We lease equipment to restaurant chains, and several of them want a robot that carries dishes from the pass to the tables. It needs three shelves, each covered so that nobody coughs on the food, with covers that guests can see through and that open by themselves at the table. Allow 10 kg a shelf and dishes up to 250 mm across and 120 mm high. The top shelf should be 700 to 850 mm up, so that a seated guest can reach it. Staff and guests also need a touch screen. We expect about 200 robots a year.

The dining rooms are tight. It has to turn on the spot in a 750 mm aisle, stay under 1,350 mm tall so people can see over it, and weigh less than 65 kg empty, because two people will lift it out of a van. It should do 1 m/s, climb a 1 in 12 ramp fully loaded, cross floor strips up to 8 mm and run an 8 hour shift. It recharges overnight on docks the chains already own. These have two sprung contacts, minus at 114 mm and plus at 142 mm above the floor, giving 29.2 V and 3 A.

It works among children and hot soup. When someone hits the stop button at full speed on a level floor, I want it standing within 750 mm, fully loaded. It must hold still on the ramp, notice a step down, and not keep pushing against someone it has touched. A cover closing on a hand shouldn't press harder than 10 N. One person must be able to push a dead robot out of the way, even with a flat battery. Soup will get spilled, so it mustn't reach the electronics, and whatever catches it should lift out for washing. Price it in the middle of the market: guests look at it all evening, but it has to earn its lease.

The designer's answer:

## What the dining room asks of the machine

I allow 55 kg for the robot, so it weighs 85 kg laden, or 834 N.

- **Ramp:** 1 in 12 asks 834 × 0.083 = 69 N, plus about 13 N of rolling drag. On 165 mm wheels that is 82 × 0.0825 / 2 = 3.4 N m each. Holding still asks 2.9 N m each.
- **Shift:** computers, sensors, brakes and driving average about 60 W, so 8 hours takes 480 Wh.
- **Shelf:** 100 N, at worst 140 mm ahead of the middle, gives 14 N m.
- **A person leaning on the head:** the front castors touch about 129 mm ahead of the centre of mass, so a robot laden in the middle tips at 834 × 0.129 / 1.16 = 93 N. I check the frame for that push.

## Choices that set the layout

| Question | Taken | Rejected, and why |
|---|---|---|
| Covers | Front half-dome rolls back over a fixed rear hood | A one-piece dome hinged behind is about 390 long and needs that much height to stand open; the top shelf would be near 1,070. A side-hinged door swings some 340 mm into the guest's place. |
| Frame | Two aluminium channels at the flanks | A load-bearing shell would have to stay on during service. |
| Drive | Two hub motors | Only 127 − 61 = 66 mm lies between drive arm and battery, too short for an in-line gear motor. |
| Wheel loading | Drive wheel and rear castor share a rocker | Sprung drive wheels keep their empty load of about 99 N when laden. Braking at 97 N then needs friction of 0.49; the rocker's 138 N needs 0.35. |

The lid's radius is 193 and its hinge lies 37 above the shelf's underside. It therefore reaches 230 in a shelf pitch of 233. Dishes stand at 297, 530 and 763 mm. The channels stand beside a 365 mm wide opening, with their corners 210 mm from the centre, just inside the round shell.

## Six wheels on a floor that isn't flat

Each rocker turns on a 16 mm shaft 80 mm behind the drive axle. The rear castor touches 142 mm behind the axle, so the drive wheel takes 62/142 = 44% of the pivot load at any payload, plus the hub's own weight. A damper joins the two arms' horns and gives way only at 260 × 67/62 = 281 N on the castor. A die spring holds each front castor's arm on its stop up to 295 N. Both are about twice the laden load, so only a sill moves them.

The motors give 5 N m rated and 10 peak against the ramp's 3.4. At 835 degrees a second they reach 1.2 m/s. Spring-applied brakes of 4 N m give 2 × 4 / 0.0825 = 97 N, and stop 85 kg from 1.2 m/s in about 0.63 m. I don't make them stronger: about 130 N would lift the rear castors, an estimate still to be tested.

## Lids that yield to a hand

A lid weighs about 0.5 kg with its centre some 85 mm ahead of the hinge: 0.42 N m. The worm gear motor opens the lid in 1.5 s, and its clutch slips at 0.8 N m. With the lid's weight, that is 1.22 / 0.193 = 6.3 N at the front edge, and a dead lid lifts with the same force. A 1 N m clutch would press with 7.4 N there, and with over 10 N out to 142 mm from the hinge instead of 122. An angle sensor and the motor's current tell the controller to back off earlier.

## The tower

Each shelf is a 4 mm aluminium carrier between two pivot blocks. A front-heavy shelf puts 7 N m into each block. Two dowels 24 mm apart take that as 290 N each, or 23 MPa in shear. Even a strip of carrier only as wide as the blocks, 64 mm, would take 100 N at mid-span as 100 × 0.353 / 4 = 8.8 N m, or 52 MPa, and the 7 N m as 21 MPa in shear: together 63 MPa, where 5052-H32 yields at about 160. A 93 N push on the head puts about 43 N m into each upright's foot. That is some 4 MPa in the channel and 630 N in the M5 screw on the pulled side, before the gussets help. With the base 116 mm longer, the robot tips only at 834 × 0.245 / 1.16 = 176 N, and these rise to some 8 MPa and 1,200 N, which both still bear easily: 6063-T6 yields at about 170 MPa, and an M5 screw of class 8.8 holds some 8 kN.

## Soup, power and leads

A polypropylene liner lifts out of each tray. The body's seam and notches drip into a gutter above the deck. People could slip on what a hose led to the floor, so the gutter drains into a cup under the deck, which lifts 4 mm off its cradle and draws out through the rear shell for washing. Inside it measures about 37 × 176 × 23.5 mm, or 0.15 l. Each liner holds over a litre before anything reaches the gutter, but a full cup runs over onto the suspension and the floor. Stopping an empty robot at 97 / 55 = 1.8 m/s² tilts the soup by 0.18, so more than about 0.06 l already slops over the cup's front edge, close above the left motor's plug. Staff therefore empty it after every spill, before the robot drives on. That is no cure: the cup still needs a cover, an inlet further back and a level switch that stops the robot. The gutter itself is screwed down under the bottom shelf; it too must come out for washing, and how has still to be worked out.

The dock's 29.2 V suits eight iron-phosphate cells. A 25.6 V, 20 Ah pack holds 512 Wh and refills in about 20/3 = 6.7 hours. A 20 A fuse, main switch and 40 A contactor feed the servo drive. A 0.6 Ah standby pack can release both brakes (0.44 A) for over an hour.

Lid motor and stop leads climb the right channel; light, lid-sensor and data leads climb the left. Wheel leads have slack where the arms swing.

A lidar, two depth cameras and three ultrasonic sensors look for obstacles, and three cliff sensors watch for steps. A tape switch behind each bumper half trips the stop, then bars driving in that direction.

## Making 200 a year

| Pieces | Material | Process | What it asks of the shape |
|---|---|---|---|
| Base plate, deck, castor bridge | mild steel S235 | laser, drill, tap | flat outlines |
| Arms | mild steel S235 | laser, machine | 20 mm plate, through bores |
| Uprights | aluminium 6063-T6 | sawn extrusion | one section |
| Brackets, head bridge, cup cradle | steel DC01 and S235 | laser, bend | 3 mm sheet, 3 mm bend radius |
| Fork blocks | aluminium 6061-T6 | milling | open slot |
| Carriers; pivot blocks | aluminium 5052-H32; 6061-T6 | laser, drill | features square to the sheet, few edge threads |
| Pins, shafts, lid hubs | stainless steel 303 | turning | round |
| Posts, pillars, spacers | free-cutting steel 11SMnPb30 | turning | one bar size |
| Shells, trays | ABS | vacuum forming | draft, even wall |
| Lids, hoods | PC | vacuum forming | 3° cheeks, large corners |
| Tray liners | PP | vacuum forming | sloped sides |
| Clips, laps, light bands, bezel, soup cup | PA12 | powder printing | no tool; the cup is vapour-smoothed, so that it washes clean |
| Visor, shelf lenses | resin | resin printing | no tool |
| Feet, rests, bosses | ABS | injection moulding | 1° draft; 1,600 of each a year |
| Head base | ABS | injection moulding | 1° draft; a mould for only 200 |
| Bumpers | rubber EPDM | pressed in a mould | two-part tool |

Hub motors, castors, dampers, gear motors, batteries, computers, sensors and switches are bought.

## Building and reaching it again

The rockers bolt to the base plate first, then the battery and the castor bridge. The shelves are built and tested, laid on the left upright by their dowels and closed with the right one. This tower goes on the finished deck, and the deck on the base. Sensors, front shell, screen, head and rear shell follow, then the soup cup through the rear shell; the drive wheels go in from below, and the side covers snap on last.

A wheel changes with the shells on. Once the side covers and the base's rear shell are off and the stop button's leads are undone, the rear frame slides off with the head in place and uncovers the boards. The front frame needs the head and the screen with its bracket taken off and the leads undone first, since the screen covers two of its screws and the bracket stands in its way.

## Check against the brief

| Target | Verdict |
|---|---|
| Three covered shelves, 10 kg each | met on strength, 63 of 160 MPa in the carrier; its sag has to be worked out, as the lid below has only 3 mm |
| Dish 250 × 120 | met; liner's flat floor 268 × 298, 165 high at the dish's front and back |
| Top shelf 700–850 | met, 763 |
| Clear covers that open by themselves, touch screen | met; a lid asks 0.42 of the clutch's 0.8 N m |
| 750 aisle | met as drawn; 475 wide, sweeps about 486 across the screen's corners; to be checked again with the longer base, which may sweep 700 at most |
| Under 1,350 tall | met, 1,219 |
| Under 65 kg | to be weighed; 55 kg estimated, without the longer base and the larger castors and pack |
| 1 m/s | met, 1.2 m/s |
| 1 in 12 ramp, drive and hold | met on torque, 3.4 of 5 N m and 2.9 of 4 N m; grip to be tested |
| 8 mm strips | missed from rest at a square edge, cure under the fourth weak spot; with a run-up to be tested; 25 mm ground clearance |
| 8 hours | to be tested; 512/60 = 8.5 h with a new pack at the estimated 60 W, but 6% of ageing uses up the reserve, so the pack must be larger |
| Overnight charge on existing docks | to be tested; contact heights and voltage fit, about 7 h at 3 A, and longer with the larger pack |
| Stop in 750 mm | to be tested; about 0.7 m by calculation, with 0.05 s of brake delay |
| Notice a step; don't keep pushing | missed in part: above about 0.35 m/s the cliff sensors see a step too late, and none looks behind, cure under the third weak spot; not pushing on is to be tested |
| Work among children | missed: an empty robot tips at about 70 N; cure under the last weak spot |
| Cover under 10 N | missed: 6.3 N at the front edge, but over 10 N within 122 mm of the hinge; cure under the first weak spot |
| Push a dead robot | to be tested; under 20 N expected |
| Spills | missed in part: the liners and the drain's 0.15 l cup come out for washing, but the gutter doesn't yet; drainage, and where the cup slops or runs over, have to be tried once it has its cover and level switch |
| 200 a year, middle price | processes suit it; not costed yet, which must be done before release |

Of these weak spots none is closed: the buyer has still to say whether the slow descent in the second and the mapping in the fourth will do; all the rest must be cured:

- The lids' cheeks close to 1 mm over the tray without a guard, and press with over 10 N within 1.22 / 10 = 0.122 m of the hinge. Each needs a fixed guard that keeps fingers from its edge out to 142 mm, where 1.22 / 0.142 = 8.6 N. Its shape between the lid's rounded corner and the liner has to be worked out; whether hands still have room beside a dish, and the liner still comes out, has to be tried.
- Down the full ramp the brakes have only 28 N to spare, so it descends at 0.4 m/s and stops in about 0.25 m.
- The middle cliff sensor sits 80 mm ahead of the front castors' contact, the outer two only 35 mm. Above about 0.35 m/s, and at less on a slanting edge, the camera must see a step first. Distance sensors that trip the brakes themselves must therefore watch the floor 0.9 m ahead of those castors, 0.7 m for the stop and 0.2 m for their own delay, over the robot's full width, and behind it too, since it backs onto its dock; their sight of dark and shiny floors has to be tested, and of a ramp's top, where the floor 0.9 m on lies 75 mm lower without being a step.
- Sills have to be mapped and crossed at about 0.3 m/s. From rest, a square 8 mm edge asks 2 × 135 × 18.3 / 17 = 291 N at the rear castors, but the motors peak at 2 × 10 / 0.0825 = 242 N. The castors must therefore be larger, the front ones too.
- An empty robot tips forward at about 70 N pushed at 1 m height. A child hanging on the screen could pull it over, so the base must reach further ahead and take the front castors with it, and further apart, or a slanting pull still tips it. The aisle leaves 116 mm for this, with the front 350 mm from the axle, and so at most 540 × (0.129 + 0.116) = 132 N; whether that holds a child has to be tried. The model that follows still lacks this, the floor sensors, the cheek guards, a gutter that comes out, the cup's cover, switch and new inlet, the larger castors and the larger pack, and I release it only when all seven are in and it stands that pull.

design.py (build123d, millimetres) builds the pieces and their assembly, and ends with product, the parts list, where each made piece names the folder of its shop programs. Its other words: bodies: what moves as one, the first standing still; joins: how the copies of a body hold; joints: a tree, each at 0 in the pose drawn; stops: copies that meet at the end of a range; loops: pins that close a linkage; rolls: how it runs on the floor; springs: their two ends; cables: drawn only; order: each copy with the way it comes from, and how far; show: about six seconds of the product at work; along: threaded on before the wire is fixed; carries: the load of its use; yearly: how many are made in a year; spec: the ratings, loads, sizes and flows of such a product; drives: what moves each axis; tools: tool points with their payload. Part 1 of 4:

FILE: design.py
"""Restaurant delivery robot: three shelves under powered roll-top lids, on a two-wheel base. The front is -Y."""

import math
from functools import cache

from build123d import *


SIDES = (-1, 1)
UP, DOWN, AHEAD, BEHIND, LEFT, RIGHT = (0, 0, 1), (0, 0, -1), (0, -1, 0), (0, 1, 0), (-1, 0, 0), (1, 0, 0)
WALL = 2.5  # formed ABS and polycarbonate
DRAFT = math.tan(math.radians(1))  # moulded pieces
ROOT_R = 1.5  # their inside corners, half a wall
BOND, FOAM_TAPE = 0.1, 0.8  # glue line, and tape under the covers
SEAM = 0.25  # half of the gap between front and rear shells
CLEAR = {3: 3.4, 4: 4.5, 5: 5.5, 6: 6.6, 10: 10.5}
PITCH = {3: 0.5, 4: 0.7, 5: 0.8, 6: 1.0, 10: 1.5}
INSERT, INSERT_L, FOOT_INSERT, FOOT_INSERT_L = 4, 3, 5, 6  # M3 and M4 heat-set inserts
WASHER = (6.4, 18, 1.6)  # ISO 7093 M6
PILOT = {2.2: 1.7, 2.9: 2.2, 3.5: 2.7, 4.2: 3.2}  # thread-forming screws in nylon

# Chassis
PLATE_R, PLATE_Z, PLATE_T = 221.5, 30, 8
PLATE_TOP = PLATE_Z + PLATE_T
DECK_R, DECK_Z, DECK_T = 220, 234, 5
DECK_TOP = DECK_Z + DECK_T
EDGE_BREAK = 0.4  # chamfer on the cut edges of base plate and deck, which hands, straps and leads meet
POST_D, POST_THREAD, SPACER_THREAD = 16, 17, 14
POSTS = [(s * x, y) for x, y in ((76, -30), (168, 104), (72, 176)) for s in SIDES]  # the battery slides out between the rear pair
PILLARS = [(-134, -142), (0, -88.5), (134, -142)]  # the middle one is the battery's front stop
CASTOR_BRIDGE_Z, CASTOR_BRIDGE_EDGE = 153, -121.5
CASTOR_BRIDGE_TOP = CASTOR_BRIDGE_Z + PLATE_T
BATTERY, BATTERY_Y = (122.4, 244.4, 140), 42
STRAPS, STRAP_W, STRAP_T = (-10, 76), 25, 1.5
ANGLE, ANGLE_T, ANGLE_L, ANGLE_HOLE = 30, 3, 20, 20
BATTERY_ANGLES = [(s * (BATTERY[0] / 2 + 0.3), y, 90 - 90 * s) for y in (-60, 18) for s in SIDES] + [(0, BATTERY_Y + BATTERY[1] / 2 + 0.3, 90)]

# Wheels and suspension, as (y, z)
# On each side a drive arm and a rear castor arm turn on one shaft, with a preloaded damper between their horns. Together they are a rocker, which gives the
# drive wheel a third of its side's weight at any load, and lets the wheels' full track steady the body. The damper yields at 280 N on the castor and the front
# springs at 295 N, about twice the laden shares, so that only a sill moves them. The 4 N m brakes give 97 N, and the rear castors would lift at 130 N.
TRACK, WHEEL_D, WHEEL_W = 350, 165, 46
AXLE = (0, WHEEL_D / 2)
AXLE_D, AXLE_FLATS, AXLE_GRIP, AXLE_PLUG = 16, 14, 0.3, (15, 16)
WHEEL_WELL, AXLE_HATCH = (WHEEL_W + 6, WHEEL_D + 5), (69, 52)  # the wheel drops out through the plate, which is open under its cap screws and its plug
ARM_W, BLOCK_W, BLOCK_CHEEK, BLOCK_FLOOR = 20, 40, 8.8, 9
ROCKER_PIVOT, ROCKER_STOP, ROCKER_WINDOW, ROCKER_BIAS = (80, 66), (80, 99), 13.5, -1  # the castor's rise is kept short, so that it catches a body that rears at a sill
ROCKER_D, ROCKER_TIGHT, ROCKER_HEAD, ROCKER_CLIP, ROCKER_BUSH_D, BUSH_FLANGE = 16, 0.03, (20, 2), (12, 23, 1.3), 18, 1
CASTOR_X, CASTOR_Y = 106, 126
DRIVE_X = CASTOR_X + BLOCK_W / 2 + BUSH_FLANGE + ARM_W / 2
FRONT_X, FRONT_Y, FRONT_PIVOT, FRONT_STOP, FRONT_WINDOW = 64, -146.5, (-190, 95), (-190, 120), 12
CASTOR_D, CASTOR_TRAIL, CASTOR_H, CASTOR_STEM = CASTOR = (50, 16, 70, 20)
FRONT_D, FRONT_TRAIL, FRONT_H, FRONT_STEM = FRONT_CASTOR = (65, 18, 85, 35)
CASTOR_WELL, FRONT_WELL, WELL_RUN = 88, 108, 12  # a well is longer than wide, since its castor swings with the arm
BLOCK_SCREWS = [(s * 6.5, y) for y in (48, 68) for s in SIDES]
FRONT_BLOCK_SCREWS = [(s * 6.5, y) for y in (-193, -173) for s in SIDES]
CAP_T, CAP_W, CAP_L, CAP_PITCH = 8, 20, 45, 30
CAP_THREAD, STEM_THREAD = 13.5, CASTOR_STEM + 3
CAP_FACE = AXLE[1] - AXLE_FLATS / 2 + AXLE_GRIP
PIN_D, PIN_PLAY, PIN_HEAD, PIN_CLIP, CLIP_PLAY, BUSH_D = 8, 0.04, (12, 2), (7, 14, 0.9), 0.3, 10  # clips are DIN 6799: groove, outside, thickness
DAMPER_L, DAMPER_STROKE, DAMPER_EYE, SPRING_SEATS = 120, 16, 10, (23, 97)  # fitted at full length, where it holds its own preload: its pins slide in free
DAMPER_X, CASTOR_HORN = (CASTOR_X + DRIVE_X) / 2, (CASTOR_Y, 133)
DRIVE_HORN, DAMPER_GRIP = (CASTOR_HORN[0] - DAMPER_L, CASTOR_HORN[1]), DAMPER_X - CASTOR_X + (ARM_W + DAMPER_EYE) / 2
# ISO 10243 blue, 20 x 51, 41.7 N/mm: 417 N at the fitted 41, and a third of its length when the castor is up. The draw screws catch 7 mm of thread with it free.
DIE_SPRING, DIE_SPRING_SEAT = (20, 10.4), CASTOR_BRIDGE_Z - 41
DRIVE_ARM = [(-24, CAP_FACE, 2), (28, CAP_FACE, 6), (68, 50, 20), (96, 50, 15), (96, 82, 15), (20, 104, 10), (17, 144, 10), (-5, 144, 10), (-8, 102, 6), (-24, 98, 8)]
CASTOR_ARM = [(64, 51, 14), (96, 51, 12), (102, CASTOR_H, 3), (139, CASTOR_H, 3), (137, 144, 10), (115, 144, 10), (112, 113, 6), (64, 113, 12)]
FRONT_ARM = [(-201, FRONT_H, 9), (-135, FRONT_H, 3), (-135, DIE_SPRING_SEAT, 1), (-168, DIE_SPRING_SEAT, 8), (-177, 131, 10), (-201, 131, 10)]
BLOCK = [(40, PLATE_TOP, 1), (76, PLATE_TOP, 1), (97, 56, 10), (91, 110, 10), (69, 110, 10), (40, 50, 6)]
FRONT_BLOCK = [(-201, CASTOR_BRIDGE_Z, 1), (-201, FRONT_H, 10), (-180, FRONT_H, 10), (-165, 140, 8), (-165, CASTOR_BRIDGE_Z, 1)]

# Base shells
BASE_R, BASE_WALL, BASE_BOTTOM, BASE_TOP = 225, 3, 38.5, 266
SLOT_FRONT, SLOT_SIDE, SLOT_TAIL = (200, 235), (210, 220), 56  # lidar slot: its lips ahead and at the side, its run behind the middle
RECESS_Y, RECESS_Z, RECESS_LEAN, RECESS_HALF, RECESS_FLARE = -221.5, 167, 20, 42, 17
LENS_HOLES, LENS_HOLE_D, LENS_HOLE_UP = (-25, 3, 25), 11, 8.5
BAND_ANGLE, BAND_EDGES = 45, (((-105, 184), (0, 187), (112, 193)), ((110, 182), (0, 174), (-114, 170)))
SONAR_ANGLES, SONAR_Z, SONAR, SONAR_HORN = (-54, 0, 54), 252, (45, 21), 16
ISLAND_NOSE, ISLAND_HALF, ISLAND_FLANGE = -122, 30, 23.5  # V-shaped back wall of the slot
FOOT_ANGLES, FOOT_R, FOOT_H = (-63, -10, 10, 63), 212, 24
REST_ANGLES, REST_BACK, REST_POCKET = (-66, -27, 27, 66), -207, 10.5
TAPE_R, TAPE_H, BUMPER_GAP = 225, 7, 3.5  # the bumper lies on its tape switch, and stands clear of the shells so that it can press it
BUMPER_LUG, LUG_SLEEVE, LUG_SLEEVE_L, LUG_FLANGE = 2.5, 6, 2, (11, 0.5)  # a steel sleeve takes the screw's force and leaves the lug 20% squeezed
BUMPER = [(217, PLATE_Z - BUMPER_LUG), (226, 26), (233, 36), (234, 45), (232, 47), (BASE_R + BUMPER_GAP, 47), (BASE_R + BUMPER_GAP, PLATE_TOP), (TAPE_R + 0.1, PLATE_TOP - 0.5), (TAPE_R + 0.1, PLATE_Z), (217, PLATE_Z)]
PANEL, PANEL_DEPTH, PANEL_Y, PANEL_Z, PANEL_FEET = (112, 96), 26, 222, 112, [(s * 49, 194) for s in SIDES]  # the bars stand inside the bumper
BAR, BAR_Z, BAR_SCREWS, BAR_SUNK, BAR_THREAD = (90, 12, 10), (114, 142), (-30, 30), 6, 6
BAR_WINDOW, BAR_WASHER = (44, 9), (3.2, 9, 0.8)  # the lead's lug lies on the bare bar, in a window of the panel; the outer screws only hold the bar
LUG_T, LUG_BARREL, LUG_L, SPRING_WASHER = 0.8, 4, 13, (3.2, 7, 0.6)
BAR_HOLES = [(x, 0) for x in (*BAR_SCREWS, 0)]
SWITCH_AT, FUSE_AT, JACK_AT, FUSE_CUT = (-24, 84), (7, 84), (32, 84), (13, 26)
REAR_ANGLE, VENT, VENTS = 15, (42, 6), [(u, z) for z in (178, 190, 252) for u in (-32, 18)]

# Sensors and electrics
LIDAR_Y, LIDAR_Z, LIDAR_W, LIDAR_R = -158, 180, 54, 4  # a round head on a square plinth, which shows in the slot
LIDAR_SCREWS = [(s * 35, LIDAR_Y + t * 10) for s in SIDES for t in SIDES]
STEEL_T, STEEL_R = 3, 3
BRACKET_W, BRACKET_BACK, BRACKET_FRONT, BRACKET_FOOT, BRACKET_LIP = 80, -125, -188, -97, 28
BRACKET_SCREWS = [(s * 28, -108) for s in SIDES]
CLIFF_ANGLES, CLIFF_R, CLIFF_HOLE, CLIFF_EAR = (-38, 0, 38), 208, 12.6, 14
CAMERA, CAMERA_DOWN, CAMERA_SCREWS = (70, 18, 22), 16, (-22, 22)
SERVO_Y, SERVO_SCREWS = 25, [(s * 30, t * 70) for s in SIDES for t in SIDES]
MOTOR_SADDLE = (60, 30)
COMPUTER_Y, COMPUTER_SCREWS = -142, [(s * 71, t * 25) for s in SIDES for t in SIDES]
SPEAKERS, SPEAKER_SCREWS = [(s * 125, -100) for s in SIDES], [(0, s * 30) for s in SIDES]
CONTACTOR_AT, UNIT_SCREWS = (-62, 152), [(s * 28, 0) for s in SIDES]
STANDBY, STANDBY_AT, STANDBY_SCREWS = (62, 56, 32), (125, 85), [(0, s * 36) for s in SIDES]  # frees the brakes when the battery can't
GROMMETS, GROMMET_D = [(0, -74), (0, 180)], 36
GUTTER, GUTTER_Z, GUTTER_T, DRIP_STRIP = (372, 78), (264, 279), 1.5, (8, 72, 3)  # under the seam and the notches of the tunnel's floor
GUTTER_STUDS, DRAIN_AT, DRAIN_D, DRAIN_END = [(s * 115, 14) for s in SIDES], (-99, 24), 10, DECK_Z - 3
CUP_W, CUP_X, CUP_FRONT, CUP_Z, CUP_LIFT = 42, -111, 14, (200, 226), 4  # catches the drain, and is lifted off its cradle to be drawn out behind
CRADLE_Y, CRADLE_PLAY, CRADLE_FLANGE = (60, 140), 0.5, 16
CUP_SCREWS = [(CUP_X + s * 35.5, y) for s in SIDES for y in (70, 130)]
BOARD_T, STANDOFF_L = 1.6, 12
POWER_BOARD, POWER_AT, POWER_HOLES = (110, 80), (-62, 86), [(s * 50, t * 35) for s in SIDES for t in SIDES]
CONTROL_BOARD, CONTROL_AT, CONTROL_HOLES = (110, 100), (62, 96), [(s * 50, t * 45) for s in SIDES for t in SIDES]
POWER_SOCKETS = {"battery": (35, 31), "dock": (18, 31), "charger": (3, 31), "control": (49, 14), "computer": (24, -30), "head": (37, -30)}
CONTROL_SOCKETS = {"supply": (-50, 24), "stop": (50, 28), "computer": (-40, -43), "contactor": (-41, 45), "pack": (-31.5, 45), "servo": (-18, 45), "standby": (32, 45),
                   **{f"lid {k}": (50, y) for k, y in enumerate((8, -10, -28))},
                   **{f"shelf {k}": (-50, y) for k, y in enumerate((-7, 1, 9))}, **{f"angle {k}": (-50, y) for k, y in enumerate((-36, -26, -16))},
                   **{f"strip {k}": (x, -43) for k, x in enumerate((-31, -23))}, **{f"cliff {k}": (x, -43) for k, x in enumerate((-14, -4, 6))},
                   **{f"sonar {k}": (x, -43) for k, x in enumerate((17, 28.5, 40))},
                   **{f"tape {k}": (x, 44) for k, x in enumerate((-5.5, 2))}, **{f"brake {k}": (x, 45) for k, x in enumerate((12, 22))}}
LIGHT_SOCKET, EYE_SOCKET, TABLET_SOCKETS = (-46, 0), (-15, 0), (-15, -5, 5, 15)
BOARD_Z = DECK_Z + STANDOFF_L
LIGHT_BOARD, LIGHT_HOLES, LIGHT_Y, LIGHT_STANDOFF = (126, 16), [(s * 58, 0) for s in SIDES], -187, 8
EYE_BOARD, EYE_HOLES, EYE_Y, EYE_Z = (140, 28), [(s * 64, 0) for s in SIDES], -86, 1160

# Body: (radius, height) of the white frame, and the tunnel through it
BODY = [(222, 250), (225, 380), (227.5, 500), (228.5, 600), (226.5, 700), (220, 800), (209, 885), (197, 940), (180, 990), (154, 1045), (120, 1092)]
CROWN_Z, CROWN_FALL, SHOULDER_R = 1099, 0.11, 16
TUNNEL_W, TUNNEL_Z, TUNNEL_R, TUNNEL_DRAFT, NOSE_R = 365, (286, 994), (8, 98), 0.021, 6.5
COVER_ANGLE = 45  # the lower cover's edge is drawn as seen from this angle: sill, horn, and the sweep down to the seam
COVER_EDGE = [(-178, 279), (47.5, 279, 26), (54, 480, 2000), (57.5, 621, 2), (122, 500, 75), (195, 500), (195, 680), (-178, 680)]
COVER_TAPE, COVER_TAPE_Z, COVER_TAPE_ANGLE, SILL_TAPE, SILL_TAPE_Z = (25, 190), 380, 76, (280, 6), 272
WING_HALF, WING_LONG, WING_Z, WING_AXIS = 82, 187, 777, 90
SERVICE_WINDOW, NECK_NOTCH = (50, 650, 870), (42, 29)
SIDE_SCREW, SIDE_HOLE_D, BOSS_L, BOSS_T = (191, 617), 5, 30, 4
CROWN_SCREW = (60, TUNNEL_Z[1] + SIDE_SCREW[0] - TUNNEL_W / 2)  # behind the screen and on the back
FRAME_SCREWS = [(s * x, z) for x, z in (SIDE_SCREW, CROWN_SCREW) for s in SIDES]
FERRULE_D, FERRULE_KNURL, FERRULE_L = 7, 0.08, 8  # takes the captive screw's force off the boss
LAP_ANGLE, LAP_T, FLANK_LAP, SHOULDER_LAP = 2.2, 4, (320, 640), (880, 1060)  # tongues behind the seam
STOP_Z, STOP_HOLE, RELEASE_ANGLE, RELEASE_HOLE, LEAD_HOLE_Z = 1046, 22, 20, 16, 1070

# Uprights and head bridge
UPRIGHT_X, UPRIGHT_TOP, UPRIGHT_HALF, WEB, FLANGE = 186.5, 845, 40, 5, 20
UPRIGHT = [(0, 40), (FLANGE, 40), (FLANGE, 34.5), (18, 34.5), (18, 36), (11, 36), (11, 28), (WEB, 28)]
FOOT_WAYS, FOOT_WAY_D = [(s * 19, 256) for s in SIDES], 16
UPRIGHT_FEET, GUSSET_X = [(5.5, s * 34) for s in SIDES], 6.5
BRIDGE_W, BRIDGE_PATH = 55, [(UPRIGHT_X + WEB + STEEL_T, 812), (UPRIGHT_X + WEB + STEEL_T, 915), (163, 1000), (116, 1065)]
BRIDGE_TOP = BRIDGE_PATH[-1][1]
BRIDGE_SCREWS = [(s * 15, z) for z in (820, 838) for s in SIDES]
CROWN_W, CROWN_FOOT, CROWN_BRACKET_SCREWS = 30, 998, [(0, s * 14) for s in SIDES]
NECK_WAY = 16
NECK_SCREWS = [(s * 30, t * 16) for s in SIDES for t in SIDES]
CLIP_Z, CLIP_H, CLIP_LEG, LUG_LEAD = (675, 829), 14, 2.4, 30
SADDLE, SADDLE_W, SADDLE_Y, SADDLE_Z = (20, 15), 4, 20, (420, 650)

# Shelves and lids; heights from a shelf's underside
SHELVES = [289 + 233 * k for k in range(3)]
TRAY, TRAY_R, TRAY_H, WELL, WELL_R = (358, 408), 115, 22, (290, 320), 50
CARRIER_T, PIVOT_Z = 4, 37
WELL_FLOOR, WELL_FLARE = CARRIER_T + BOND + WALL, 0.35
LINER_T, LINER_PLAY, LINER_PROUD = 1.3, 1, 2  # lifts out of the well to be washed
TRAY_SCREWS = [(s * 75, t * 178) for s in SIDES for t in SIDES]
LID_HALF, LID_R, LID_CORNER, LID_LAP, LID_DRAFT, LID_PAD = 171.5, 193, 105, 14, 3, 20
HOOD_HALF, HOOD_R, HOOD_CORNER = 165.5, 187.5, 100
CLEAT, CLEAT_Y, CLEAT_SUNK, HOOD_SCREWS = (60, 8, 14), 52, 0.6, [(s * 22, 0) for s in SIDES]
HUB_D, HUB_T, HUB_L, JOURNAL_D, HUB_CIRCLE = 28, 3.8, 14.5, 10, 10.5
SHAFT_D, SHAFT_FLAT = 6, 2.5  # D shaft of a 4632 worm gearbox
PIVOT_T, PIVOT_HALF, PIVOT_BORE, PIVOT_THREAD = 10, 32, 12, 10.5
PIVOT_SCREWS, PIVOT_FEET = [(s * 23, 26) for s in SIDES], (-6, 6)
DOWELS, DOWEL_D, DOWEL_L, DOWEL_PROUD = [(s * 12, 24) for s in SIDES], 4, 12, 4
PIVOT_WAYS, WAY_D = [(s * 19.5, 11) for s in SIDES], 14  # wide enough for the plugs
SHAFT_WAY, GEARBOX_T, SENSOR_T, MOTOR_SCREWS = 8, 20.5, 12, [(s * 9, z) for z in (9, -24) for s in SIDES]
LENS_HALF, LENS_Z, LENS_BACK, TRIM = 85, 10, -196, (59, 50, 7)
POD_ROWS, POD_Y, POD_CHAMFER, POD_TILT = [(60, 0), (60, -12), (39, -34)], (-197, -150), 18, 40
POD_SCREWS, POD_BOSS = [(s * 50, -168) for s in SIDES], 12
POD_LENS_DOWN, POD_LENS_D, POD_WAY = 13, 8, (0, -166)

# Head and screen
HEAD = [(138, 1128), (135.5, 1146), (123, 1174), (98, 1196), (54, 1213), (0, 1219)]
NECK_R, NECK_FLOOR, NECK_GAP, SPACER_L = 80, 1100, 2, 32
NECK_SEAT = CROWN_Z - NECK_R * CROWN_FALL  # under the neck the crown is all but flat, so that the rear frame slides off with the head on
HEAD_SCREW_ANGLES, HEAD_SCREW_Z, HEAD_LUG_IN = (100, 150, 210, 260), 1136, 3.9
VISOR, VISOR_Z, VISOR_T, VISOR_EDGE, EYE_WINDOW = (199, 42), 1161, 2, 0.6, (160, 28)
TEMPLE_ANGLE, TEMPLE = 80, [(-57, 1152, 3), (58, 1147, 3), (58, 1164, 8), (0, 1178, 150), (-55, 1179, 3)]
EAR_ANGLE, EAR_AT, EAR_D, EAR_T = 73, (86, 1199), 31, 18
SCREEN, SCREEN_AT, SCREEN_LEAN, SCREEN_T, BEZEL_T = (232, 154), (0, -193, 1043), 18, 26, 10
SCREEN_WINDOW, DISPLAY, DISPLAY_SEEN = (202, 118), (211, 127, 6), (195, 111)
BEZEL_SCREWS = [(s * 110, t * 70) for s in SIDES for t in SIDES]
MOUNT_W, MOUNT_SCREWS = 84, [(s * 33, v) for v in (32, 52) for s in SIDES]
BUFFER, BUFFER_V = (16, 5), -25  # the screen leans on the frame through it
TABLET_V, TABLET_SCREWS, SCREEN_WAY = -8, [(s * 46, t * 29) for s in SIDES for t in SIDES], (0, 48)


# ---------------------------------------------------------------- planes and features

def level(z):
    return Plane.XY.offset(z)


def side(x):
    """Sketch in (y, z); the normal is +X."""
    return Plane.YZ.offset(x)


def front(y):
    """Sketch in (x, z); the normal is -Y."""
    return Plane.XZ.offset(-y)


def radial(angle, r=0, z=0):
    """Upright plane that faces outward, so many degrees round from the front toward +X."""
    a = math.radians(angle)
    return Plane((r * math.sin(a), -r * math.cos(a), z), x_dir=(math.cos(a), math.sin(a), 0), z_dir=(math.sin(a), -math.cos(a), 0))


def leaning(origin, lean):
    """Plane that faces the front and leans back."""
    return Plane(origin, x_dir=(1, 0, 0), z_dir=(0, -math.cos(math.radians(lean)), math.sin(math.radians(lean))))


def around(angle, r):
    return (r * math.sin(math.radians(angle)), -r * math.cos(math.radians(angle)))


def shifted(points, by):
    return [(x + by[0], y + by[1]) for x, y in points]


def both_sides(points, x):
    """A pattern at x, and at -x."""
    return [p for s in SIDES for p in shifted(points, (s * x, 0))]


def mirrored(corners):
    """The right half of an outline, followed by its left half."""
    return [*corners, *[(-c[0], *c[1:]) for c in reversed(corners)]]


def handed(sketch, s):
    return sketch if s > 0 else sketch.mirror(Plane.YZ)


def outline(corners):
    """Polygon through (u, v) or (u, v, corner radius)."""
    with BuildSketch() as sketch:
        with BuildLine():
            Polyline([c[:2] for c in corners], close=True)
        make_face()
        for u, v, r in [c for c in corners if len(c) > 2 and c[2]]:
            fillet(vertices().sort_by_distance((u, v, 0))[0], r)
    return sketch.sketch if sketch.face().normal_at().Z > 0 else Sketch([-sketch.face()])


def rounded(size, r=0, at=((0, 0),)):
    """Rectangles with corner radius r; slots where r is half the shorter side."""
    with BuildSketch() as sketch:
        with Locations(*at):
            if 2 * r >= min(size):
                SlotOverall(max(size), min(size), rotation=90 * (size[1] > size[0]))
            elif r:
                RectangleRounded(*size, r)
            else:
                Rectangle(*size)
    return sketch.sketch


def circles(points, d):
    with BuildSketch() as sketch:
        with Locations(*points):
            Circle(d / 2)
    return sketch.sketch


def pad(plane, sketch, depth, mode=Mode.ADD):
    extrude(plane * sketch, amount=depth, dir=plane.z_dir, mode=mode)


def pocket(plane, sketch, depth):
    pad(plane, sketch, depth, Mode.SUBTRACT)


def pegs(plane, points, d, depth):
    pad(plane, circles(points, d), depth)


def holes(plane, points, d, depth):
    pocket(plane, circles(points, d), depth)


def tapped(plane, points, d, depth):
    """Blind thread; its core is drilled three pitches further."""
    holes(plane, points, d, depth)
    holes(plane, points, d - PITCH[d], depth + math.copysign(3 * PITCH[d], depth))


def box(x, y, z, mode=Mode.ADD):
    pad(level(z[0]), rounded((x[1] - x[0], y[1] - y[0]), at=[(sum(x) / 2, sum(y) / 2)]), z[1] - z[0], mode)


def tapered(plane, size, at, depth, r=0, mode=Mode.ADD):
    """A block, or a round boss, that narrows by the draft as it rises from the plane."""
    def section(w):
        less = 2 * abs(w) * DRAFT
        return plane.offset(w) * (circles([at], size - less) if isinstance(size, (int, float)) else rounded((size[0] - less, size[1] - less), r, [at]))
    loft([section(0), section(depth)], ruled=True, mode=mode)


def turn(corners, mode=Mode.ADD):
    """Revolves (radius, z) corners about Z."""
    revolve(Plane.XZ * outline(corners), Axis.Z, mode=mode)


def keep(plane):
    """Keeps what lies on the side to which the plane faces."""
    split(bisect_by=plane, keep=Keep.TOP)


def drop(plane):
    split(bisect_by=plane, keep=Keep.BOTTOM)


def strip(path, t, r):
    """Section of bent sheet: t thick to the left of the path, inner bend radius r."""
    ways = [(Vector(*b) - Vector(*a)).normalized() for a, b in zip(path, path[1:])]
    near, far = [], []
    for point, a, b in zip(path, [ways[0], *ways], [*ways, ways[-1]]):
        left, bend = Vector(-a.Y - b.Y, a.X + b.X) * (t / (1 + a.dot(b))), a.cross(b).Z
        radii = (0, 0) if abs(bend) < 1e-6 else (r + t, r) if bend > 0 else (r, r + t)
        near.append((*point, radii[0]))
        far.append((point[0] + left.X, point[1] + left.Y, radii[1]))
    return outline(near + far[::-1])


def inset(rows, by, steps=16):
    """Points on the smooth curve through rows, moved to its left."""
    domed = rows[-1][0] == 0
    with BuildLine() as curve:
        Spline(*rows, *[(-r, z) for r, z in rows[-2::-1] if domed])
    edge, step = curve.edges()[0], 1 / steps / (1 + domed)
    return [edge @ (k * step) + (edge % (k * step)).rotate(Axis.Z, 90) * by for k in range(steps + 1)]


RECESS = leaning((0, RECESS_Y, RECESS_Z), RECESS_LEAN)
CAMERA_SEAT = leaning((0, BRACKET_FRONT, LIDAR_Z), RECESS_LEAN).shift_origin((0, BRACKET_FRONT - CAMERA_DOWN * math.sin(math.radians(RECESS_LEAN)), LIDAR_Z - CAMERA_DOWN * math.cos(math.radians(RECESS_LEAN))))
EYE_SEAT = leaning((0, EYE_Y, EYE_Z), 1)
SCREEN_FACE = leaning(SCREEN_AT, SCREEN_LEAN)
POD_FACE = leaning((0, POD_Y[0], POD_ROWS[1][1]), -POD_TILT)
CLIFF_PLACES = [Rot(0, 0, a) * Pos(0, -CLIFF_R, PLATE_TOP) * Rot(0, 0, 180 * (a < 0)) for a in CLIFF_ANGLES]
CLIFF_SCREWS = [tuple((place * Pos(CLIFF_EAR, 0)).position)[:2] for place in CLIFF_PLACES]
STANDBY_HOLES = shifted(STANDBY_SCREWS, STANDBY_AT)
FRONT_STEMS = [(s * FRONT_X, FRONT_Y) for s in SIDES]
LIP_RISE = [math.degrees(math.atan2(b - a, BASE_R)) for a, b in zip(SLOT_FRONT, SLOT_SIDE)]
LIPS = [level(z).rotated((rise, 0, 0)) for z, rise in zip(SLOT_SIDE, LIP_RISE)]
ANGLE_SCREWS = [(x + ANGLE_HOLE * math.cos(math.radians(a)), y + ANGLE_HOLE * math.sin(math.radians(a))) for x, y, a in BATTERY_ANGLES]
FEET = [a + half for half in (0, 180) for a in FOOT_ANGLES]
LINER_SCREWS = [(s * x, x + ISLAND_NOSE - ISLAND_HALF + 22) for x in (48, 150) for s in SIDES]
GUSSET_SCREWS = [(s * (UPRIGHT_X + GUSSET_X), t * (UPRIGHT_HALF + ANGLE_HOLE)) for s in SIDES for t in SIDES]
UPRIGHT_SCREWS = [(s * (UPRIGHT_X + x), y) for s in SIDES for x, y in UPRIGHT_FEET]
SPEAKER_HOLES = [p for at in SPEAKERS for p in shifted(SPEAKER_SCREWS, at)]
UNIT_HOLES = shifted(COMPUTER_SCREWS, (0, COMPUTER_Y)) + shifted(UNIT_SCREWS, CONTACTOR_AT) + SPEAKER_HOLES
STANDOFFS = shifted(POWER_HOLES, POWER_AT) + shifted(CONTROL_HOLES, CONTROL_AT)
HUB_SCREWS = [(HUB_CIRCLE * math.sin(math.radians(a)), HUB_CIRCLE * math.cos(math.radians(a))) for a in (0, 120, 240)]
CARRIER_SCREWS = [(s * (UPRIGHT_X - PIVOT_T / 2), y) for s in SIDES for y in PIVOT_FEET]


# ---------------------------------------------------------------- chassis

def base_plate_outline():
    with BuildSketch() as sketch:
        Circle(PLATE_R)
        add(rounded(WHEEL_WELL, 10, both_sides([(0, AXLE[0])], TRACK / 2)), mode=Mode.SUBTRACT)
        add(rounded(AXLE_HATCH, 8, both_sides([(0, AXLE[0])], (TRACK - AXLE_HATCH[0]) / 2)), mode=Mode.SUBTRACT)
        for x, y, well in ((FRONT_X, FRONT_Y + WELL_RUN / 2, FRONT_WELL), (CASTOR_X, CASTOR_Y, CASTOR_WELL)):
            add(rounded((well, well + WELL_RUN), well, both_sides([(0, y)], x)), mode=Mode.SUBTRACT)
        add(rounded((20, 24), 4, [(s * PLATE_R, 0) for s in SIDES]), mode=Mode.SUBTRACT)
        add(rounded((8, STRAP_W + 8), 4, [(s * (BATTERY[0] / 2 - 2), y) for s in SIDES for y in STRAPS]), mode=Mode.SUBTRACT)
        add(circles([around(a, CLIFF_R) for a in CLIFF_ANGLES], CLIFF_HOLE), mode=Mode.SUBTRACT)
    return sketch.sketch


BASE_PLATE_HOLES = {CLEAR[6]: POSTS + PILLARS, CLEAR[5]: both_sides(BLOCK_SCREWS, CASTOR_X),
                    CLEAR[4]: [around(a, FOOT_R) for a in FEET] + PANEL_FEET, 4: ANGLE_SCREWS + CLIFF_SCREWS}


def plate(sketch, t, drilled, edge_break=0):
    with BuildPart() as part:
        pad(level(0), sketch, t)
        if edge_break:
            chamfer(faces().filter_by(Plane.XY).edges(), edge_break)
        for d, points in drilled.items():
            holes(level(0), points, d, t)
    return part.part


def make_base_plate():
    with BuildPart() as part:
        add(plate(base_plate_outline(), PLATE_T, BASE_PLATE_HOLES, EDGE_BREAK))
        underside = edges().filter_by(GeomType.CIRCLE).group_by(Axis.Z)[0]
        chamfer(underside.group_by(SortBy.RADIUS)[0], EDGE_BREAK)  # the M4 holes, which no screw head covers from below
    return part.part


def castor_bridge_outline():
    """Two prongs for the front castors; the lidar drops out between them."""
    inner, outer, tip = FRONT_X - BLOCK_W / 2, FRONT_X + BLOCK_W / 2, FRONT_BLOCK[0][0]
    return outline(mirrored([(inner, CASTOR_BRIDGE_EDGE, 4), (inner, tip, 3), (outer, tip, 3), (outer, -157, 10), (144, -152, 9), (144, -132, 9), (30, -80.5, 20)]))


CASTOR_BRIDGE_HOLES = {CLEAR[6]: PILLARS, CLEAR[5]: both_sides(FRONT_BLOCK_SCREWS, FRONT_X), 6: FRONT_STEMS, 4: BRACKET_SCREWS}


def make_castor_bridge():
    return plate(castor_bridge_outline(), PLATE_T, CASTOR_BRIDGE_HOLES)


def deck_outline():
    with BuildSketch() as sketch:
        Circle(DECK_R)
        add(circles(GROMMETS, GROMMET_D), mode=Mode.SUBTRACT)
        add(circles([DRAIN_AT], DRAIN_D + 2), mode=Mode.SUBTRACT)
        for x, y in SPEAKERS:
            for row, length in ((-11, 26), (0, 38), (11, 26)):
                add(rounded((length, 6), 3, [(x, y + row)]), mode=Mode.SUBTRACT)
    return sketch.sketch


DECK_HOLES = {CLEAR[6]: POSTS, CLEAR[5]: UPRIGHT_SCREWS, CLEAR[4]: GUTTER_STUDS, 4.2: STANDOFFS,
              4: GUSSET_SCREWS + LINER_SCREWS + UNIT_HOLES + STANDBY_HOLES + CUP_SCREWS + shifted(SERVO_SCREWS, (0, SERVO_Y))}


def make_deck():
    return plate(deck_outline(), DECK_T, DECK_HOLES, EDGE_BREAK)


POST_L, PILLAR_L = DECK_Z - PLATE_TOP, CASTOR_BRIDGE_Z - PLATE_TOP


def pillar(length, thread):
    with BuildPart() as part:
        pegs(level(0), [(0, 0)], POST_D, length)
        chamfer(edges().filter_by(GeomType.CIRCLE), 0.5)
        tapped(level(0), [(0, 0)], 6, thread)
        tapped(level(length), [(0, 0)], 6, -thread)
    return part.part


def make_post():
    return pillar(POST_L, POST_THREAD)


def make_pillar():
    return pillar(PILLAR_L, POST_THREAD)


def make_spacer():
    return pillar(SPACER_L, SPACER_THREAD)


def make_angle():
    with BuildPart() as part:
        pad(front(ANGLE_L / 2), outline([(0, 0), (ANGLE, 0), (ANGLE, ANGLE_T), (ANGLE_T, ANGLE_T), (ANGLE_T, ANGLE), (0, ANGLE)]), ANGLE_L)
        holes(level(0), [(ANGLE_HOLE, 0)], CLEAR[4], ANGLE_T)
        holes(side(0), [(0, ANGLE_HOLE)], CLEAR[4], ANGLE_T)
    return part.part


BRACKET_PATH = [(BRACKET_FOOT, CASTOR_BRIDGE_Z), (BRACKET_BACK, CASTOR_BRIDGE_Z), (BRACKET_BACK, LIDAR_Z), (BRACKET_FRONT, LIDAR_Z),
                (BRACKET_FRONT - BRACKET_LIP * math.sin(math.radians(RECESS_LEAN)), LIDAR_Z - BRACKET_LIP * math.cos(math.radians(RECESS_LEAN)))]


def make_sensor_bracket():
    with BuildPart() as part:
        pad(side(-BRACKET_W / 2), strip(BRACKET_PATH, STEEL_T, STEEL_R), BRACKET_W)
        holes(level(CASTOR_BRIDGE_Z), BRACKET_SCREWS, CLEAR[4], -STEEL_T)
        holes(level(LIDAR_Z), LIDAR_SCREWS, 3, -STEEL_T)
        holes(CAMERA_SEAT, [(x, 0) for x in CAMERA_SCREWS], CLEAR[3], -STEEL_T)
    return part.part


def gutter_form(wall=0.0, beyond=0):
    """The gutter as a solid, or the room in it."""
    low, high = GUTTER_Z[0] + wall, GUTTER_Z[1] + beyond
    with BuildPart() as part:
        loft([level(z) * rounded([size - 2 * by for size in GUTTER], 7 - by) for z in (low, high) for by in [wall + 0.07 * (GUTTER_Z[1] - z)]], ruled=True)
        fillet(edges().group_by(Axis.Z)[0], 4 - wall)
    return part.part


def make_gutter():
    with BuildPart() as part:
        add(gutter_form())
        add(gutter_form(GUTTER_T, 1), mode=Mode.SUBTRACT)
        holes(level(GUTTER_Z[0]), [DRAIN_AT], DRAIN_D + 2 * BOND, GUTTER_T)
    return part.part


def make_cup_cradle():
    half, top = CUP_W / 2 + CRADLE_PLAY + STEEL_T, DECK_Z - STEEL_T
    path = mirrored([(-half - CRADLE_FLANGE, top), (-half, top), (-half, CUP_Z[0] - STEEL_T)])
    with BuildPart() as part:
        pad(front(CRADLE_Y[1]), strip(shifted(path, (CUP_X, 0)), STEEL_T, STEEL_R), CRADLE_Y[1] - CRADLE_Y[0])
        holes(level(DECK_Z), CUP_SCREWS, CLEAR[4], -STEEL_T)
    return part.part


def cup_form(wall=0.0, beyond=0):
    """The soup cup as a solid, or the room in it; its back follows the rear shell."""
    low, high = CUP_Z[0] + wall, CUP_Z[1] + beyond
    with BuildPart() as part:
        pad(level(low), rounded((CUP_W - 2 * wall, 240 - 2 * wall), 8 - wall, [(CUP_X, CUP_FRONT + 120)]), high - low)
        fillet(edges().group_by(Axis.Z)[0], 4 - wall)
        add(drum(wall), mode=Mode.INTERSECT)
    return part.part


def make_soup_cup():
    with BuildPart() as part:
        add(cup_form())
        add(cup_form(WALL, 1), mode=Mode.SUBTRACT)
        for y in (CRADLE_Y[0] - 2, CRADLE_Y[1] + 2):  # ribs that drop over the cradle's ends
            box((CUP_X - 10, CUP_X + 10), (y - 1.5, y + 1.5), (CUP_Z[0] - STEEL_T, CUP_Z[0] + 1))
        pad(radial(180 + math.degrees(math.asin(-CUP_X / BASE_R)), BASE_R - 1), rounded((24, 4), 2, [(0, sum(CUP_Z) / 2)]), 9)  # to pull it by
    return part.part


# ---------------------------------------------------------------- suspension

def fork(corners, bores, screws_at):
    """A block that stands or hangs on its first corner's face, slotted down to a tapped floor."""
    sole = corners[0][1]
    way = math.copysign(1, corners[2][1] - sole)
    with BuildPart() as part:
        pad(side(-BLOCK_W / 2), outline(corners), BLOCK_W)
        pocket(level(sole + way * BLOCK_FLOOR), rounded((BLOCK_SLOT, 500)), way * 100)
        for at, d in bores:
            holes(side(-BLOCK_W / 2), [at], d, BLOCK_W)
        holes(level(sole), screws_at, 5, way * BLOCK_FLOOR)
    return part.part


BLOCK_SLOT = BLOCK_W - 2 * BLOCK_CHEEK
SUPPORT_FORK = (BLOCK, [(ROCKER_PIVOT, ROCKER_BUSH_D), (ROCKER_STOP, PIN_D)], BLOCK_SCREWS)
FRONT_FORK = (FRONT_BLOCK, [(FRONT_PIVOT, PIN_D), (FRONT_STOP, PIN_D)], FRONT_BLOCK_SCREWS)


def make_support_block():
    return fork(*SUPPORT_FORK)


def make_front_block():
    return fork(*FRONT_FORK)


def swing(pivot, stop, window):
    """Degrees that an arm turns from the middle of its window until steel meets the stop pin."""
    return math.floor(20 * math.degrees(math.asin((window - PIN_D + PIN_PLAY) / 4 / math.dist(pivot, stop)))) / 10


def window_at(pivot, stop, lift):
    """The middle of a window that is centred on its stop pin once the arm has risen by so many degrees."""
    at = Vector(*pivot) + (Vector(*stop) - Vector(*pivot)).rotate(Axis.Z, -lift)
    return (at.X, at.Y)


ROCKER_SWING, FRONT_SWING = swing(ROCKER_PIVOT, ROCKER_STOP, ROCKER_WINDOW), swing(FRONT_PIVOT, FRONT_STOP, FRONT_WINDOW)

# Bores of the arms: the reamed ones, with the pivot first, and the stop pin's window
DRIVE_BORES = ([(ROCKER_PIVOT, ROCKER_D), (DRIVE_HORN, PIN_D)], [])
CASTOR_BORES = ([(ROCKER_PIVOT, ROCKER_BUSH_D), (CASTOR_HORN, PIN_D)], [(window_at(ROCKER_PIVOT, ROCKER_STOP, ROCKER_BIAS), ROCKER_WINDOW)])
FRONT_BORES = ([(FRONT_PIVOT, BUSH_D)], [(window_at(FRONT_PIVOT, FRONT_STOP, FRONT_SWING), FRONT_WINDOW)])


def arm(corners, reamed, windows):
    with BuildPart() as part:
        pad(side(-ARM_W / 2), outline(corners), ARM_W)
        for at, d in reamed + windows:
            holes(side(-ARM_W / 2), [at], d, ARM_W)
    return part.part


CAP_SCREWS = [(0, AXLE[0] + s * CAP_PITCH / 2) for s in SIDES]
AXLE_SEAT, SEAT_R = AXLE_D + 0.1, 4


def axle_seat(stock=0.0):
    return rounded((AXLE_SEAT - 2 * stock, AXLE_FLATS + 20 - 2 * stock), SEAT_R - stock, [(AXLE[0], AXLE[1] - 10)])


def make_drive_arm():
    with BuildPart() as part:
        add(arm(DRIVE_ARM, *DRIVE_BORES))
        pocket(side(-ARM_W / 2), axle_seat(), ARM_W)
        tapped(level(CAP_FACE), CAP_SCREWS, 6, CAP_THREAD)
    return part.part


def make_castor_arm():
    with BuildPart() as part:
        add(arm(CASTOR_ARM, *CASTOR_BORES))
        tapped(level(CASTOR_H), [(0, CASTOR_Y)], 10, STEM_THREAD)
    return part.part


def make_front_arm():
    with BuildPart() as part:
        add(arm(FRONT_ARM, *FRONT_BORES))
        holes(level(FRONT_H), [(0, FRONT_Y)], 10, DIE_SPRING_SEAT - FRONT_H)
    return part.part


CAP_HOLES = {CLEAR[6]: [(0, s * CAP_PITCH / 2) for s in SIDES]}


def make_axle_cap():
    return plate(rounded((CAP_W, CAP_L)), CAP_T, CAP_HOLES)


def pin_profile(grip, d=PIN_D, head=PIN_HEAD, clip=PIN_CLIP, seat=0):
    """Headed pin with a groove for its clip. The head bears on z = 0; the seat under it is a press fit."""
    r, tight, groove = (d - PIN_PLAY) / 2, (d + ROCKER_TIGHT) / 2, grip + CLIP_PLAY
    end = groove + clip[2] + 0.05
    shank = [(tight, 0), (tight, seat - 0.5), (r, seat)] if seat else [(r, 0)]
    return [(0, -head[1]), (head[0] / 2, -head[1]), (head[0] / 2, 0), *shank, (r, groove), (clip[0] / 2, groove), (clip[0] / 2, end), (r, end), (r, end + 2), (r - 0.5, end + 2.5), (0, end + 2.5)]


ROCKER_GRIP = ARM_W + BLOCK_W + 2 * BUSH_FLANGE
ROCKER_SHAFT = pin_profile(ROCKER_GRIP, ROCKER_D, ROCKER_HEAD, ROCKER_CLIP, ARM_W)


def make_rocker_shaft():
    with BuildPart() as part:
        turn(ROCKER_SHAFT)
    return part.part


def make_pivot_pin():
    with BuildPart() as part:
        turn(pin_profile(BLOCK_W))
    return part.part


def make_damper_pin():
    with BuildPart() as part:
        turn(pin_profile(DAMPER_GRIP))
    return part.part


# ---------------------------------------------------------------- base shells

@cache
def drum(wall=0.0, recessed=False):
    """The solid base, or the room inside a wall of it."""
    with BuildPart() as part:
        pegs(level(0), [(0, 0)], 2 * (BASE_R - wall), 300)
        if recessed:
            rows = [(depth, RECESS_HALF + depth + wall * (math.sqrt(2) + 0.02)) for depth in (-wall, 30)]
            flare = math.tan(math.radians(RECESS_FLARE))
            loft([RECESS.offset(depth) * outline(mirrored([(half - 40 * flare, -40), (half + 90 * flare, 90)])) for depth, half in rows], ruled=True, mode=Mode.SUBTRACT)
    return part.part


def band_outline(grow=0.0):
    with BuildSketch() as sketch:
        with BuildLine():
            top, bottom = (ThreePointArc(*edge) for edge in BAND_EDGES)
            Line(top @ 1, bottom @ 0)
            Line(bottom @ 1, top @ 0)
        make_face()
        fillet(vertices(), 2.5)
        if grow:
            offset(amount=grow)
    return sketch.sketch


def band_opening(s, grow=0.0):
    return handed(band_outline(grow), s)


def make_apron():
    with BuildPart() as part:
        add(drum(0, True))
        add(drum(BASE_WALL, True), mode=Mode.SUBTRACT)
        keep(front(-SEAM))
        keep(level(BASE_BOTTOM))
        drop(LIPS[0])
        holes(RECESS.offset(2), [(x, LENS_HOLE_UP) for x in LENS_HOLES], LENS_HOLE_D, -8)
        for s in SIDES:
            pocket(radial(s * BAND_ANGLE, 150), band_opening(s), 100)
    return part.part


def light_band(s):
    with BuildPart() as part:
        pad(radial(s * BAND_ANGLE, 150), band_opening(s, 3.5), 100)
        add(drum(BASE_WALL + BOND), mode=Mode.INTERSECT)
        pad(radial(s * BAND_ANGLE, 150), band_opening(s, -0.3), 100)
        add(drum(), mode=Mode.INTERSECT)
        add(drum(BASE_WALL + 1.6), mode=Mode.SUBTRACT)
    return part.part


def make_right_light_band():
    return light_band(1)


def make_left_light_band():
    with BuildPart() as part:
        add(light_band(1))
        mirror(about=Plane.YZ, mode=Mode.REPLACE)
    return part.part


def make_sensor_band():
    with BuildPart() as part:
        add(drum())
        add(drum(BASE_WALL), mode=Mode.SUBTRACT)
        keep(front(-SEAM))
        keep(LIPS[1])
        drop(level(BASE_TOP - 0.3))
        for angle in SONAR_ANGLES:
            pocket(radial(angle, 200), rounded(SONAR, 20, [(0, SONAR_Z)]), 40)
    return part.part


def panel_window(s):
    """One half of the window, seen square to its upright edge."""
    edge = PANEL[0] / 2 + 0.6 - (BASE_R - BASE_WALL) * math.sin(math.radians(REAR_ANGLE))
    return handed(rounded((74, PANEL[1] + 1.2), 8.6, [(edge - 37, PANEL_Z)]), s)


def vents(s):
    return rounded(VENT, VENT[1] / 2, [(s * u, z) for u, z in VENTS])


def slot_tail():
    height = SLOT_SIDE[1] - SLOT_SIDE[0]
    return rounded((2 * SLOT_TAIL, height), height, [(0, sum(SLOT_SIDE) / 2)])


def make_rear_shell():
    with BuildPart() as part:
        add(drum())
        add(drum(BASE_WALL), mode=Mode.SUBTRACT)
        drop(front(SEAM))
        keep(level(BASE_BOTTOM))
        drop(level(BASE_TOP - 1))
        pocket(side(-250), slot_tail(), 500)
        pocket(front(250), rounded((CUP_W + 2, DECK_Z - CUP_Z[0] - 1), 2, [(CUP_X, (CUP_Z[0] + DECK_Z - 3) / 2)]), 100)  # for the soup cup, with room to lift it
        for s in SIDES:
            for opening in (panel_window(s), vents(s)):
                pocket(radial(180 + s * REAR_ANGLE, 190), opening, 50)
    return part.part


def island_plan(by):
    """The V-shaped middle of the base behind the lidar, drawn in on all sides."""
    nose, half = ISLAND_NOSE + by, ISLAND_HALF - by * (math.sqrt(2) - 1)
    return outline(mirrored([(half, nose, 36 - by), (half + 140 - nose, 140)]))


@cache
def island(wall=0.0):
    """The slot's floor and back wall, and all below them."""
    floor, top = SLOT_FRONT[0] - wall, DECK_Z - wall
    with BuildPart() as part:
        box((-320, 320), (-260, 140), (floor - 20, floor))
        loft([level(z) * island_plan(wall + (z - SLOT_FRONT[0]) * 0.055) for z in (floor, top)], ruled=True)
        wanted = edges().filter_by(lambda e: e.bounding_box().size.Z < 0.01 and abs(e.center().X) < 280 and -200 < e.center().Y < 130)
        fillet(wanted.filter_by_position(Axis.Z, top - 0.1, top + 0.1), 4.5 - wall)
        wanted = edges().filter_by(lambda e: e.bounding_box().size.Z < 0.01 and abs(e.center().X) < 280 and -200 < e.center().Y < 130)
        fillet(wanted.filter_by_position(Axis.Z, floor - 0.1, floor + 0.1), 2 + wall)
    return part.part


def lidar_hole():
    return rounded((LIDAR_W + 3, LIDAR_W + 3), LIDAR_R + 1.5, [(0, LIDAR_Y)])


def liner_outline():
    with BuildSketch() as sketch:
        Circle(BASE_R - BASE_WALL - 0.7)
        add(island_plan(ISLAND_FLANGE), mode=Mode.SUBTRACT)
        add(outline(mirrored([(54.3, -205.2, 10), (84.6, -235.5)])), mode=Mode.SUBTRACT)
        add(lidar_hole(), mode=Mode.SUBTRACT)
    return Sketch([sketch.faces().sort_by(SortBy.AREA)[-1]])


def make_slot_liner():
    with BuildPart() as part:
        add(island())
        add(island(WALL), mode=Mode.SUBTRACT)
        pad(level(SLOT_FRONT[0] - 10), liner_outline(), 60, Mode.INTERSECT)
        holes(level(DECK_Z), LINER_SCREWS, CLEAR[4], -WALL)
    return part.part


def shell_foot_moulding():
    back, lean = BASE_R - BASE_WALL - BOND, FOOT_H * DRAFT * 0.6
    with BuildPart() as part:
        turn([(back - 3, 0), (back, 0), (back - lean, FOOT_H), (back - 3 + lean, FOOT_H)])
        tapered(level(0), (26, 20), (0, -back), FOOT_H + 1, mode=Mode.INTERSECT)
        tapered(level(0), (3, 6), (0, -FOOT_R - 5.5), FOOT_H - 8)
        tapered(level(0), 10, (0, -FOOT_R), FOOT_H - 6)
        tapered(level(0), 4.4, (0, -FOOT_R), FOOT_H - 6, mode=Mode.SUBTRACT)
    return part.part


def make_shell_foot():
    with BuildPart() as part:
        add(shell_foot_moulding())
        holes(level(0), [(0, -FOOT_R)], FOOT_INSERT, FOOT_INSERT_L + 1)
    return part.part


def make_bumper():
    with BuildPart() as part:
        turn(BUMPER)
        keep(front(-SEAM))
        for angle in FOOT_ANGLES:
            lug = level(PLATE_Z).rotated((0, 0, angle))
            pad(lug, outline([(-8, -219), (8, -219), (8, 7 - FOOT_R, 6), (-8, 7 - FOOT_R, 6)]), -BUMPER_LUG)
            holes(lug, [(0, -FOOT_R)], LUG_SLEEVE, -BUMPER_LUG)
    return part.part

def make_service_panel():
    seat, (post_x, post_y) = PANEL_Y - BAR_SUNK, POSTS[-1]
    rib = [(20, PANEL_Y - PANEL_DEPTH, 10), (post_x - 14, post_y), (post_x + 11, post_y), (post_x + 11, post_y + 10, 4), (PANEL[0] / 2, PANEL_Y - 14), (PANEL[0] / 2, PANEL_Y - 1)]
    with BuildPart() as part:
        pad(front(PANEL_Y), rounded(PANEL, 8, [(0, PANEL_Z)]), PANEL_DEPTH)
        pocket(front(PANEL_Y - 3), rounded((PANEL[0] - 6, PANEL[1] - 6), 5, [(0, PANEL_Z)]), PANEL_DEPTH)
        pad(level(sum(BAR_Z) / 2 - 4), outline(mirrored(rib)), 8)  # carries the dock's push to the rear posts
        holes(level(PANEL_Z), POSTS[-2:], POST_D + 0.4, PANEL[1])
        pad(front(PANEL_Y - 1), rounded((BAR[0] + 6, BAR[1] + 6), 2, [(0, z) for z in BAR_Z]), BAR_SUNK + 2)
        pocket(front(seat), rounded((BAR[0] + 0.6, BAR[1] + 0.6), 0, [(0, z) for z in BAR_Z]), -BAR_SUNK)
        holes(front(seat), [(x, z) for x in BAR_SCREWS for z in BAR_Z], CLEAR[3], 4)
        pocket(front(seat), rounded(BAR_WINDOW, 2, [(0, z) for z in BAR_Z]), 4)
        pad(level(PLATE_TOP), rounded((14, 20), 3, PANEL_FEET), 44)
        holes(level(PLATE_TOP), PANEL_FEET, PILOT[4.2], 20)
        pocket(front(PANEL_Y), rounded((28.4, 22.4), 0, [SWITCH_AT]), 3)
        pocket(front(PANEL_Y), rounded([size + 0.4 for size in FUSE_CUT], 0, [FUSE_AT]), 3)
        holes(front(PANEL_Y), [JACK_AT], 8.3, 3)
    return part.part


def make_charging_bar():
    with BuildPart() as part:
        pad(level(0), rounded(BAR[:2]), BAR[2])
        tapped(level(0), BAR_HOLES, 3, BAR_THREAD)
    return part.part


# ---------------------------------------------------------------- body

@cache
def body(wall=0.0):
    """The solid capsule; with a wall, the room inside it (or, if negative, a skin over it)."""
    line, seat = inset(BODY, wall), NECK_SEAT - wall * math.hypot(1, CROWN_FALL)
    with BuildPart() as part:
        with BuildSketch(Plane.YZ):
            with BuildLine():
                Spline(*line)
                Polyline(line[-1], (line[-1].X, 1120), (0, 1120), (0, line[0].Y), line[0])
            make_face()
            add(outline([(0, seat + NECK_R * TUNNEL_DRAFT), (NECK_R, seat), (200, seat - (200 - NECK_R) * CROWN_FALL), (200, 1200), (0, 1200)]), mode=Mode.SUBTRACT)
            fillet(vertices().filter_by(lambda v: v.X > NECK_R + 1).sort_by(Axis.Y)[-1], SHOULDER_R - wall)
        revolve(axis=Axis.Z)
    return part.part


@cache
def body_line(wall=0.0):
    return Edge.make_spline(inset(BODY, wall))


def body_radius(z, wall=0.0):
    return body_line(wall).find_intersection_points(Axis((0, z, 0), (1, 0, 0)))[0].X


@cache
def tunnel(wall=0.0):
    """The front half of the opening, which widens toward its mouth."""
    def section(depth):
        g = wall + depth * TUNNEL_DRAFT
        return front(-depth) * outline(mirrored([(TUNNEL_W / 2 + g, TUNNEL_Z[0] - g, TUNNEL_R[0] + g), (TUNNEL_W / 2 + g, TUNNEL_Z[1] + g, TUNNEL_R[1] + g)]))
    with BuildPart() as part:
        loft([section(-20), section(250)], ruled=True)
    return part.part


@cache
def arch(wall=0.0):
    """The front of the capsule round the tunnel, with its rounded nose."""
    with BuildPart() as part:
        add(body(wall))
        add(tunnel(wall), mode=Mode.SUBTRACT)
        keep(front(15))
        fillet(edges().filter_by(lambda e: e.bounding_box().max.Y < -40 and tunnel(wall).shell().distance_to(e @ 0.5) < 0.01), NOSE_R - wall)
    return part.part


def pivot_notches():
    """Where the pivot blocks pass through the tunnel's wall, seen from the front."""
    spans = [(z - (10 if z == SHELVES[0] else 4), z + PIVOT_Z + 16) for z in SHELVES]
    return [rounded((22, b - a), 4, [(s * 181, (a + b) / 2)]) for a, b in spans for s in SIDES]


def window_notches():
    _, low, high = SERVICE_WINDOW
    return [rounded((44, high - low), 8, [(s * 216, (low + high) / 2)]) for s in SIDES]


def neck_notch():
    return rounded((2 * NECK_NOTCH[0], 36), 8, [(0, CROWN_Z - 5)])


@cache
def frame_half():
    with BuildPart() as part:
        add(arch())
        add(arch(WALL), mode=Mode.SUBTRACT)
        keep(front(-SEAM))
        keep(level(BASE_TOP))
        for notch in pivot_notches():
            pocket(front(0), notch, PIVOT_HALF + 1.5)
        for notch in window_notches():
            pocket(front(0), notch, SERVICE_WINDOW[0])
        pocket(front(0), neck_notch(), NECK_NOTCH[1])
        holes(front(-100), FRAME_SCREWS, SIDE_HOLE_D, 80)
    return part.part


def shoulder(z):
    """Tangent to the front of the body at that height."""
    return leaning((0, -body_radius(z), z), math.degrees(math.atan2(body_radius(z - 1) - body_radius(z + 1), 2)))


def release_seat():
    return Plane(Rot(0, 0, RELEASE_ANGLE) * Location(shoulder(STOP_Z)))


def make_front_frame():
    with BuildPart() as part:
        add(frame_half())
        holes(shoulder(LEAD_HOLE_Z).offset(2), [(0, 0)], STOP_HOLE + 0.3, -8)  # for the screen's leads
    return part.part


def make_rear_frame():
    with BuildPart() as part:
        add(frame_half())
        holes(shoulder(STOP_Z).offset(2), [(0, 0)], STOP_HOLE + 0.3, -8)
        holes(release_seat().offset(2), [(0, 0)], RELEASE_HOLE + 0.3, -8)
    return part.part


def lap(low, high):
    """A tongue that is bonded behind the front frame's edge; the rear frame slides over its other half."""
    outer, inner = inset(BODY, WALL + BOND), inset(BODY, WALL + BOND + LAP_T)
    with BuildPart() as part:
        with BuildSketch(Plane.XZ.rotated((0, 0, -LAP_ANGLE))):
            with BuildLine():
                Spline(*outer)
                Spline(*inner)
                Line(outer[0], inner[0])
                Line(outer[-1], inner[-1])
            make_face()
            add(rounded((600, high - low), at=[(0, (low + high) / 2)]), mode=Mode.INTERSECT)
        revolve(axis=Axis.Z, revolution_arc=2 * LAP_ANGLE)
    return part.part


def make_flank_lap():
    return lap(*FLANK_LAP)


def make_shoulder_lap():
    return lap(*SHOULDER_LAP)


def cover_cut(s):
    return handed(outline(COVER_EDGE), s)


def make_lower_cover():
    with BuildPart() as part:
        add(body(-FOAM_TAPE - WALL))
        add(body(-FOAM_TAPE), mode=Mode.SUBTRACT)
        keep(front(-SEAM))
        keep(level(BASE_TOP))
        drop(level(COVER_EDGE[-1][1] - 10))
        for s in SIDES:
            pocket(radial(s * COVER_ANGLE, 60), cover_cut(s), 200)
    return part.part
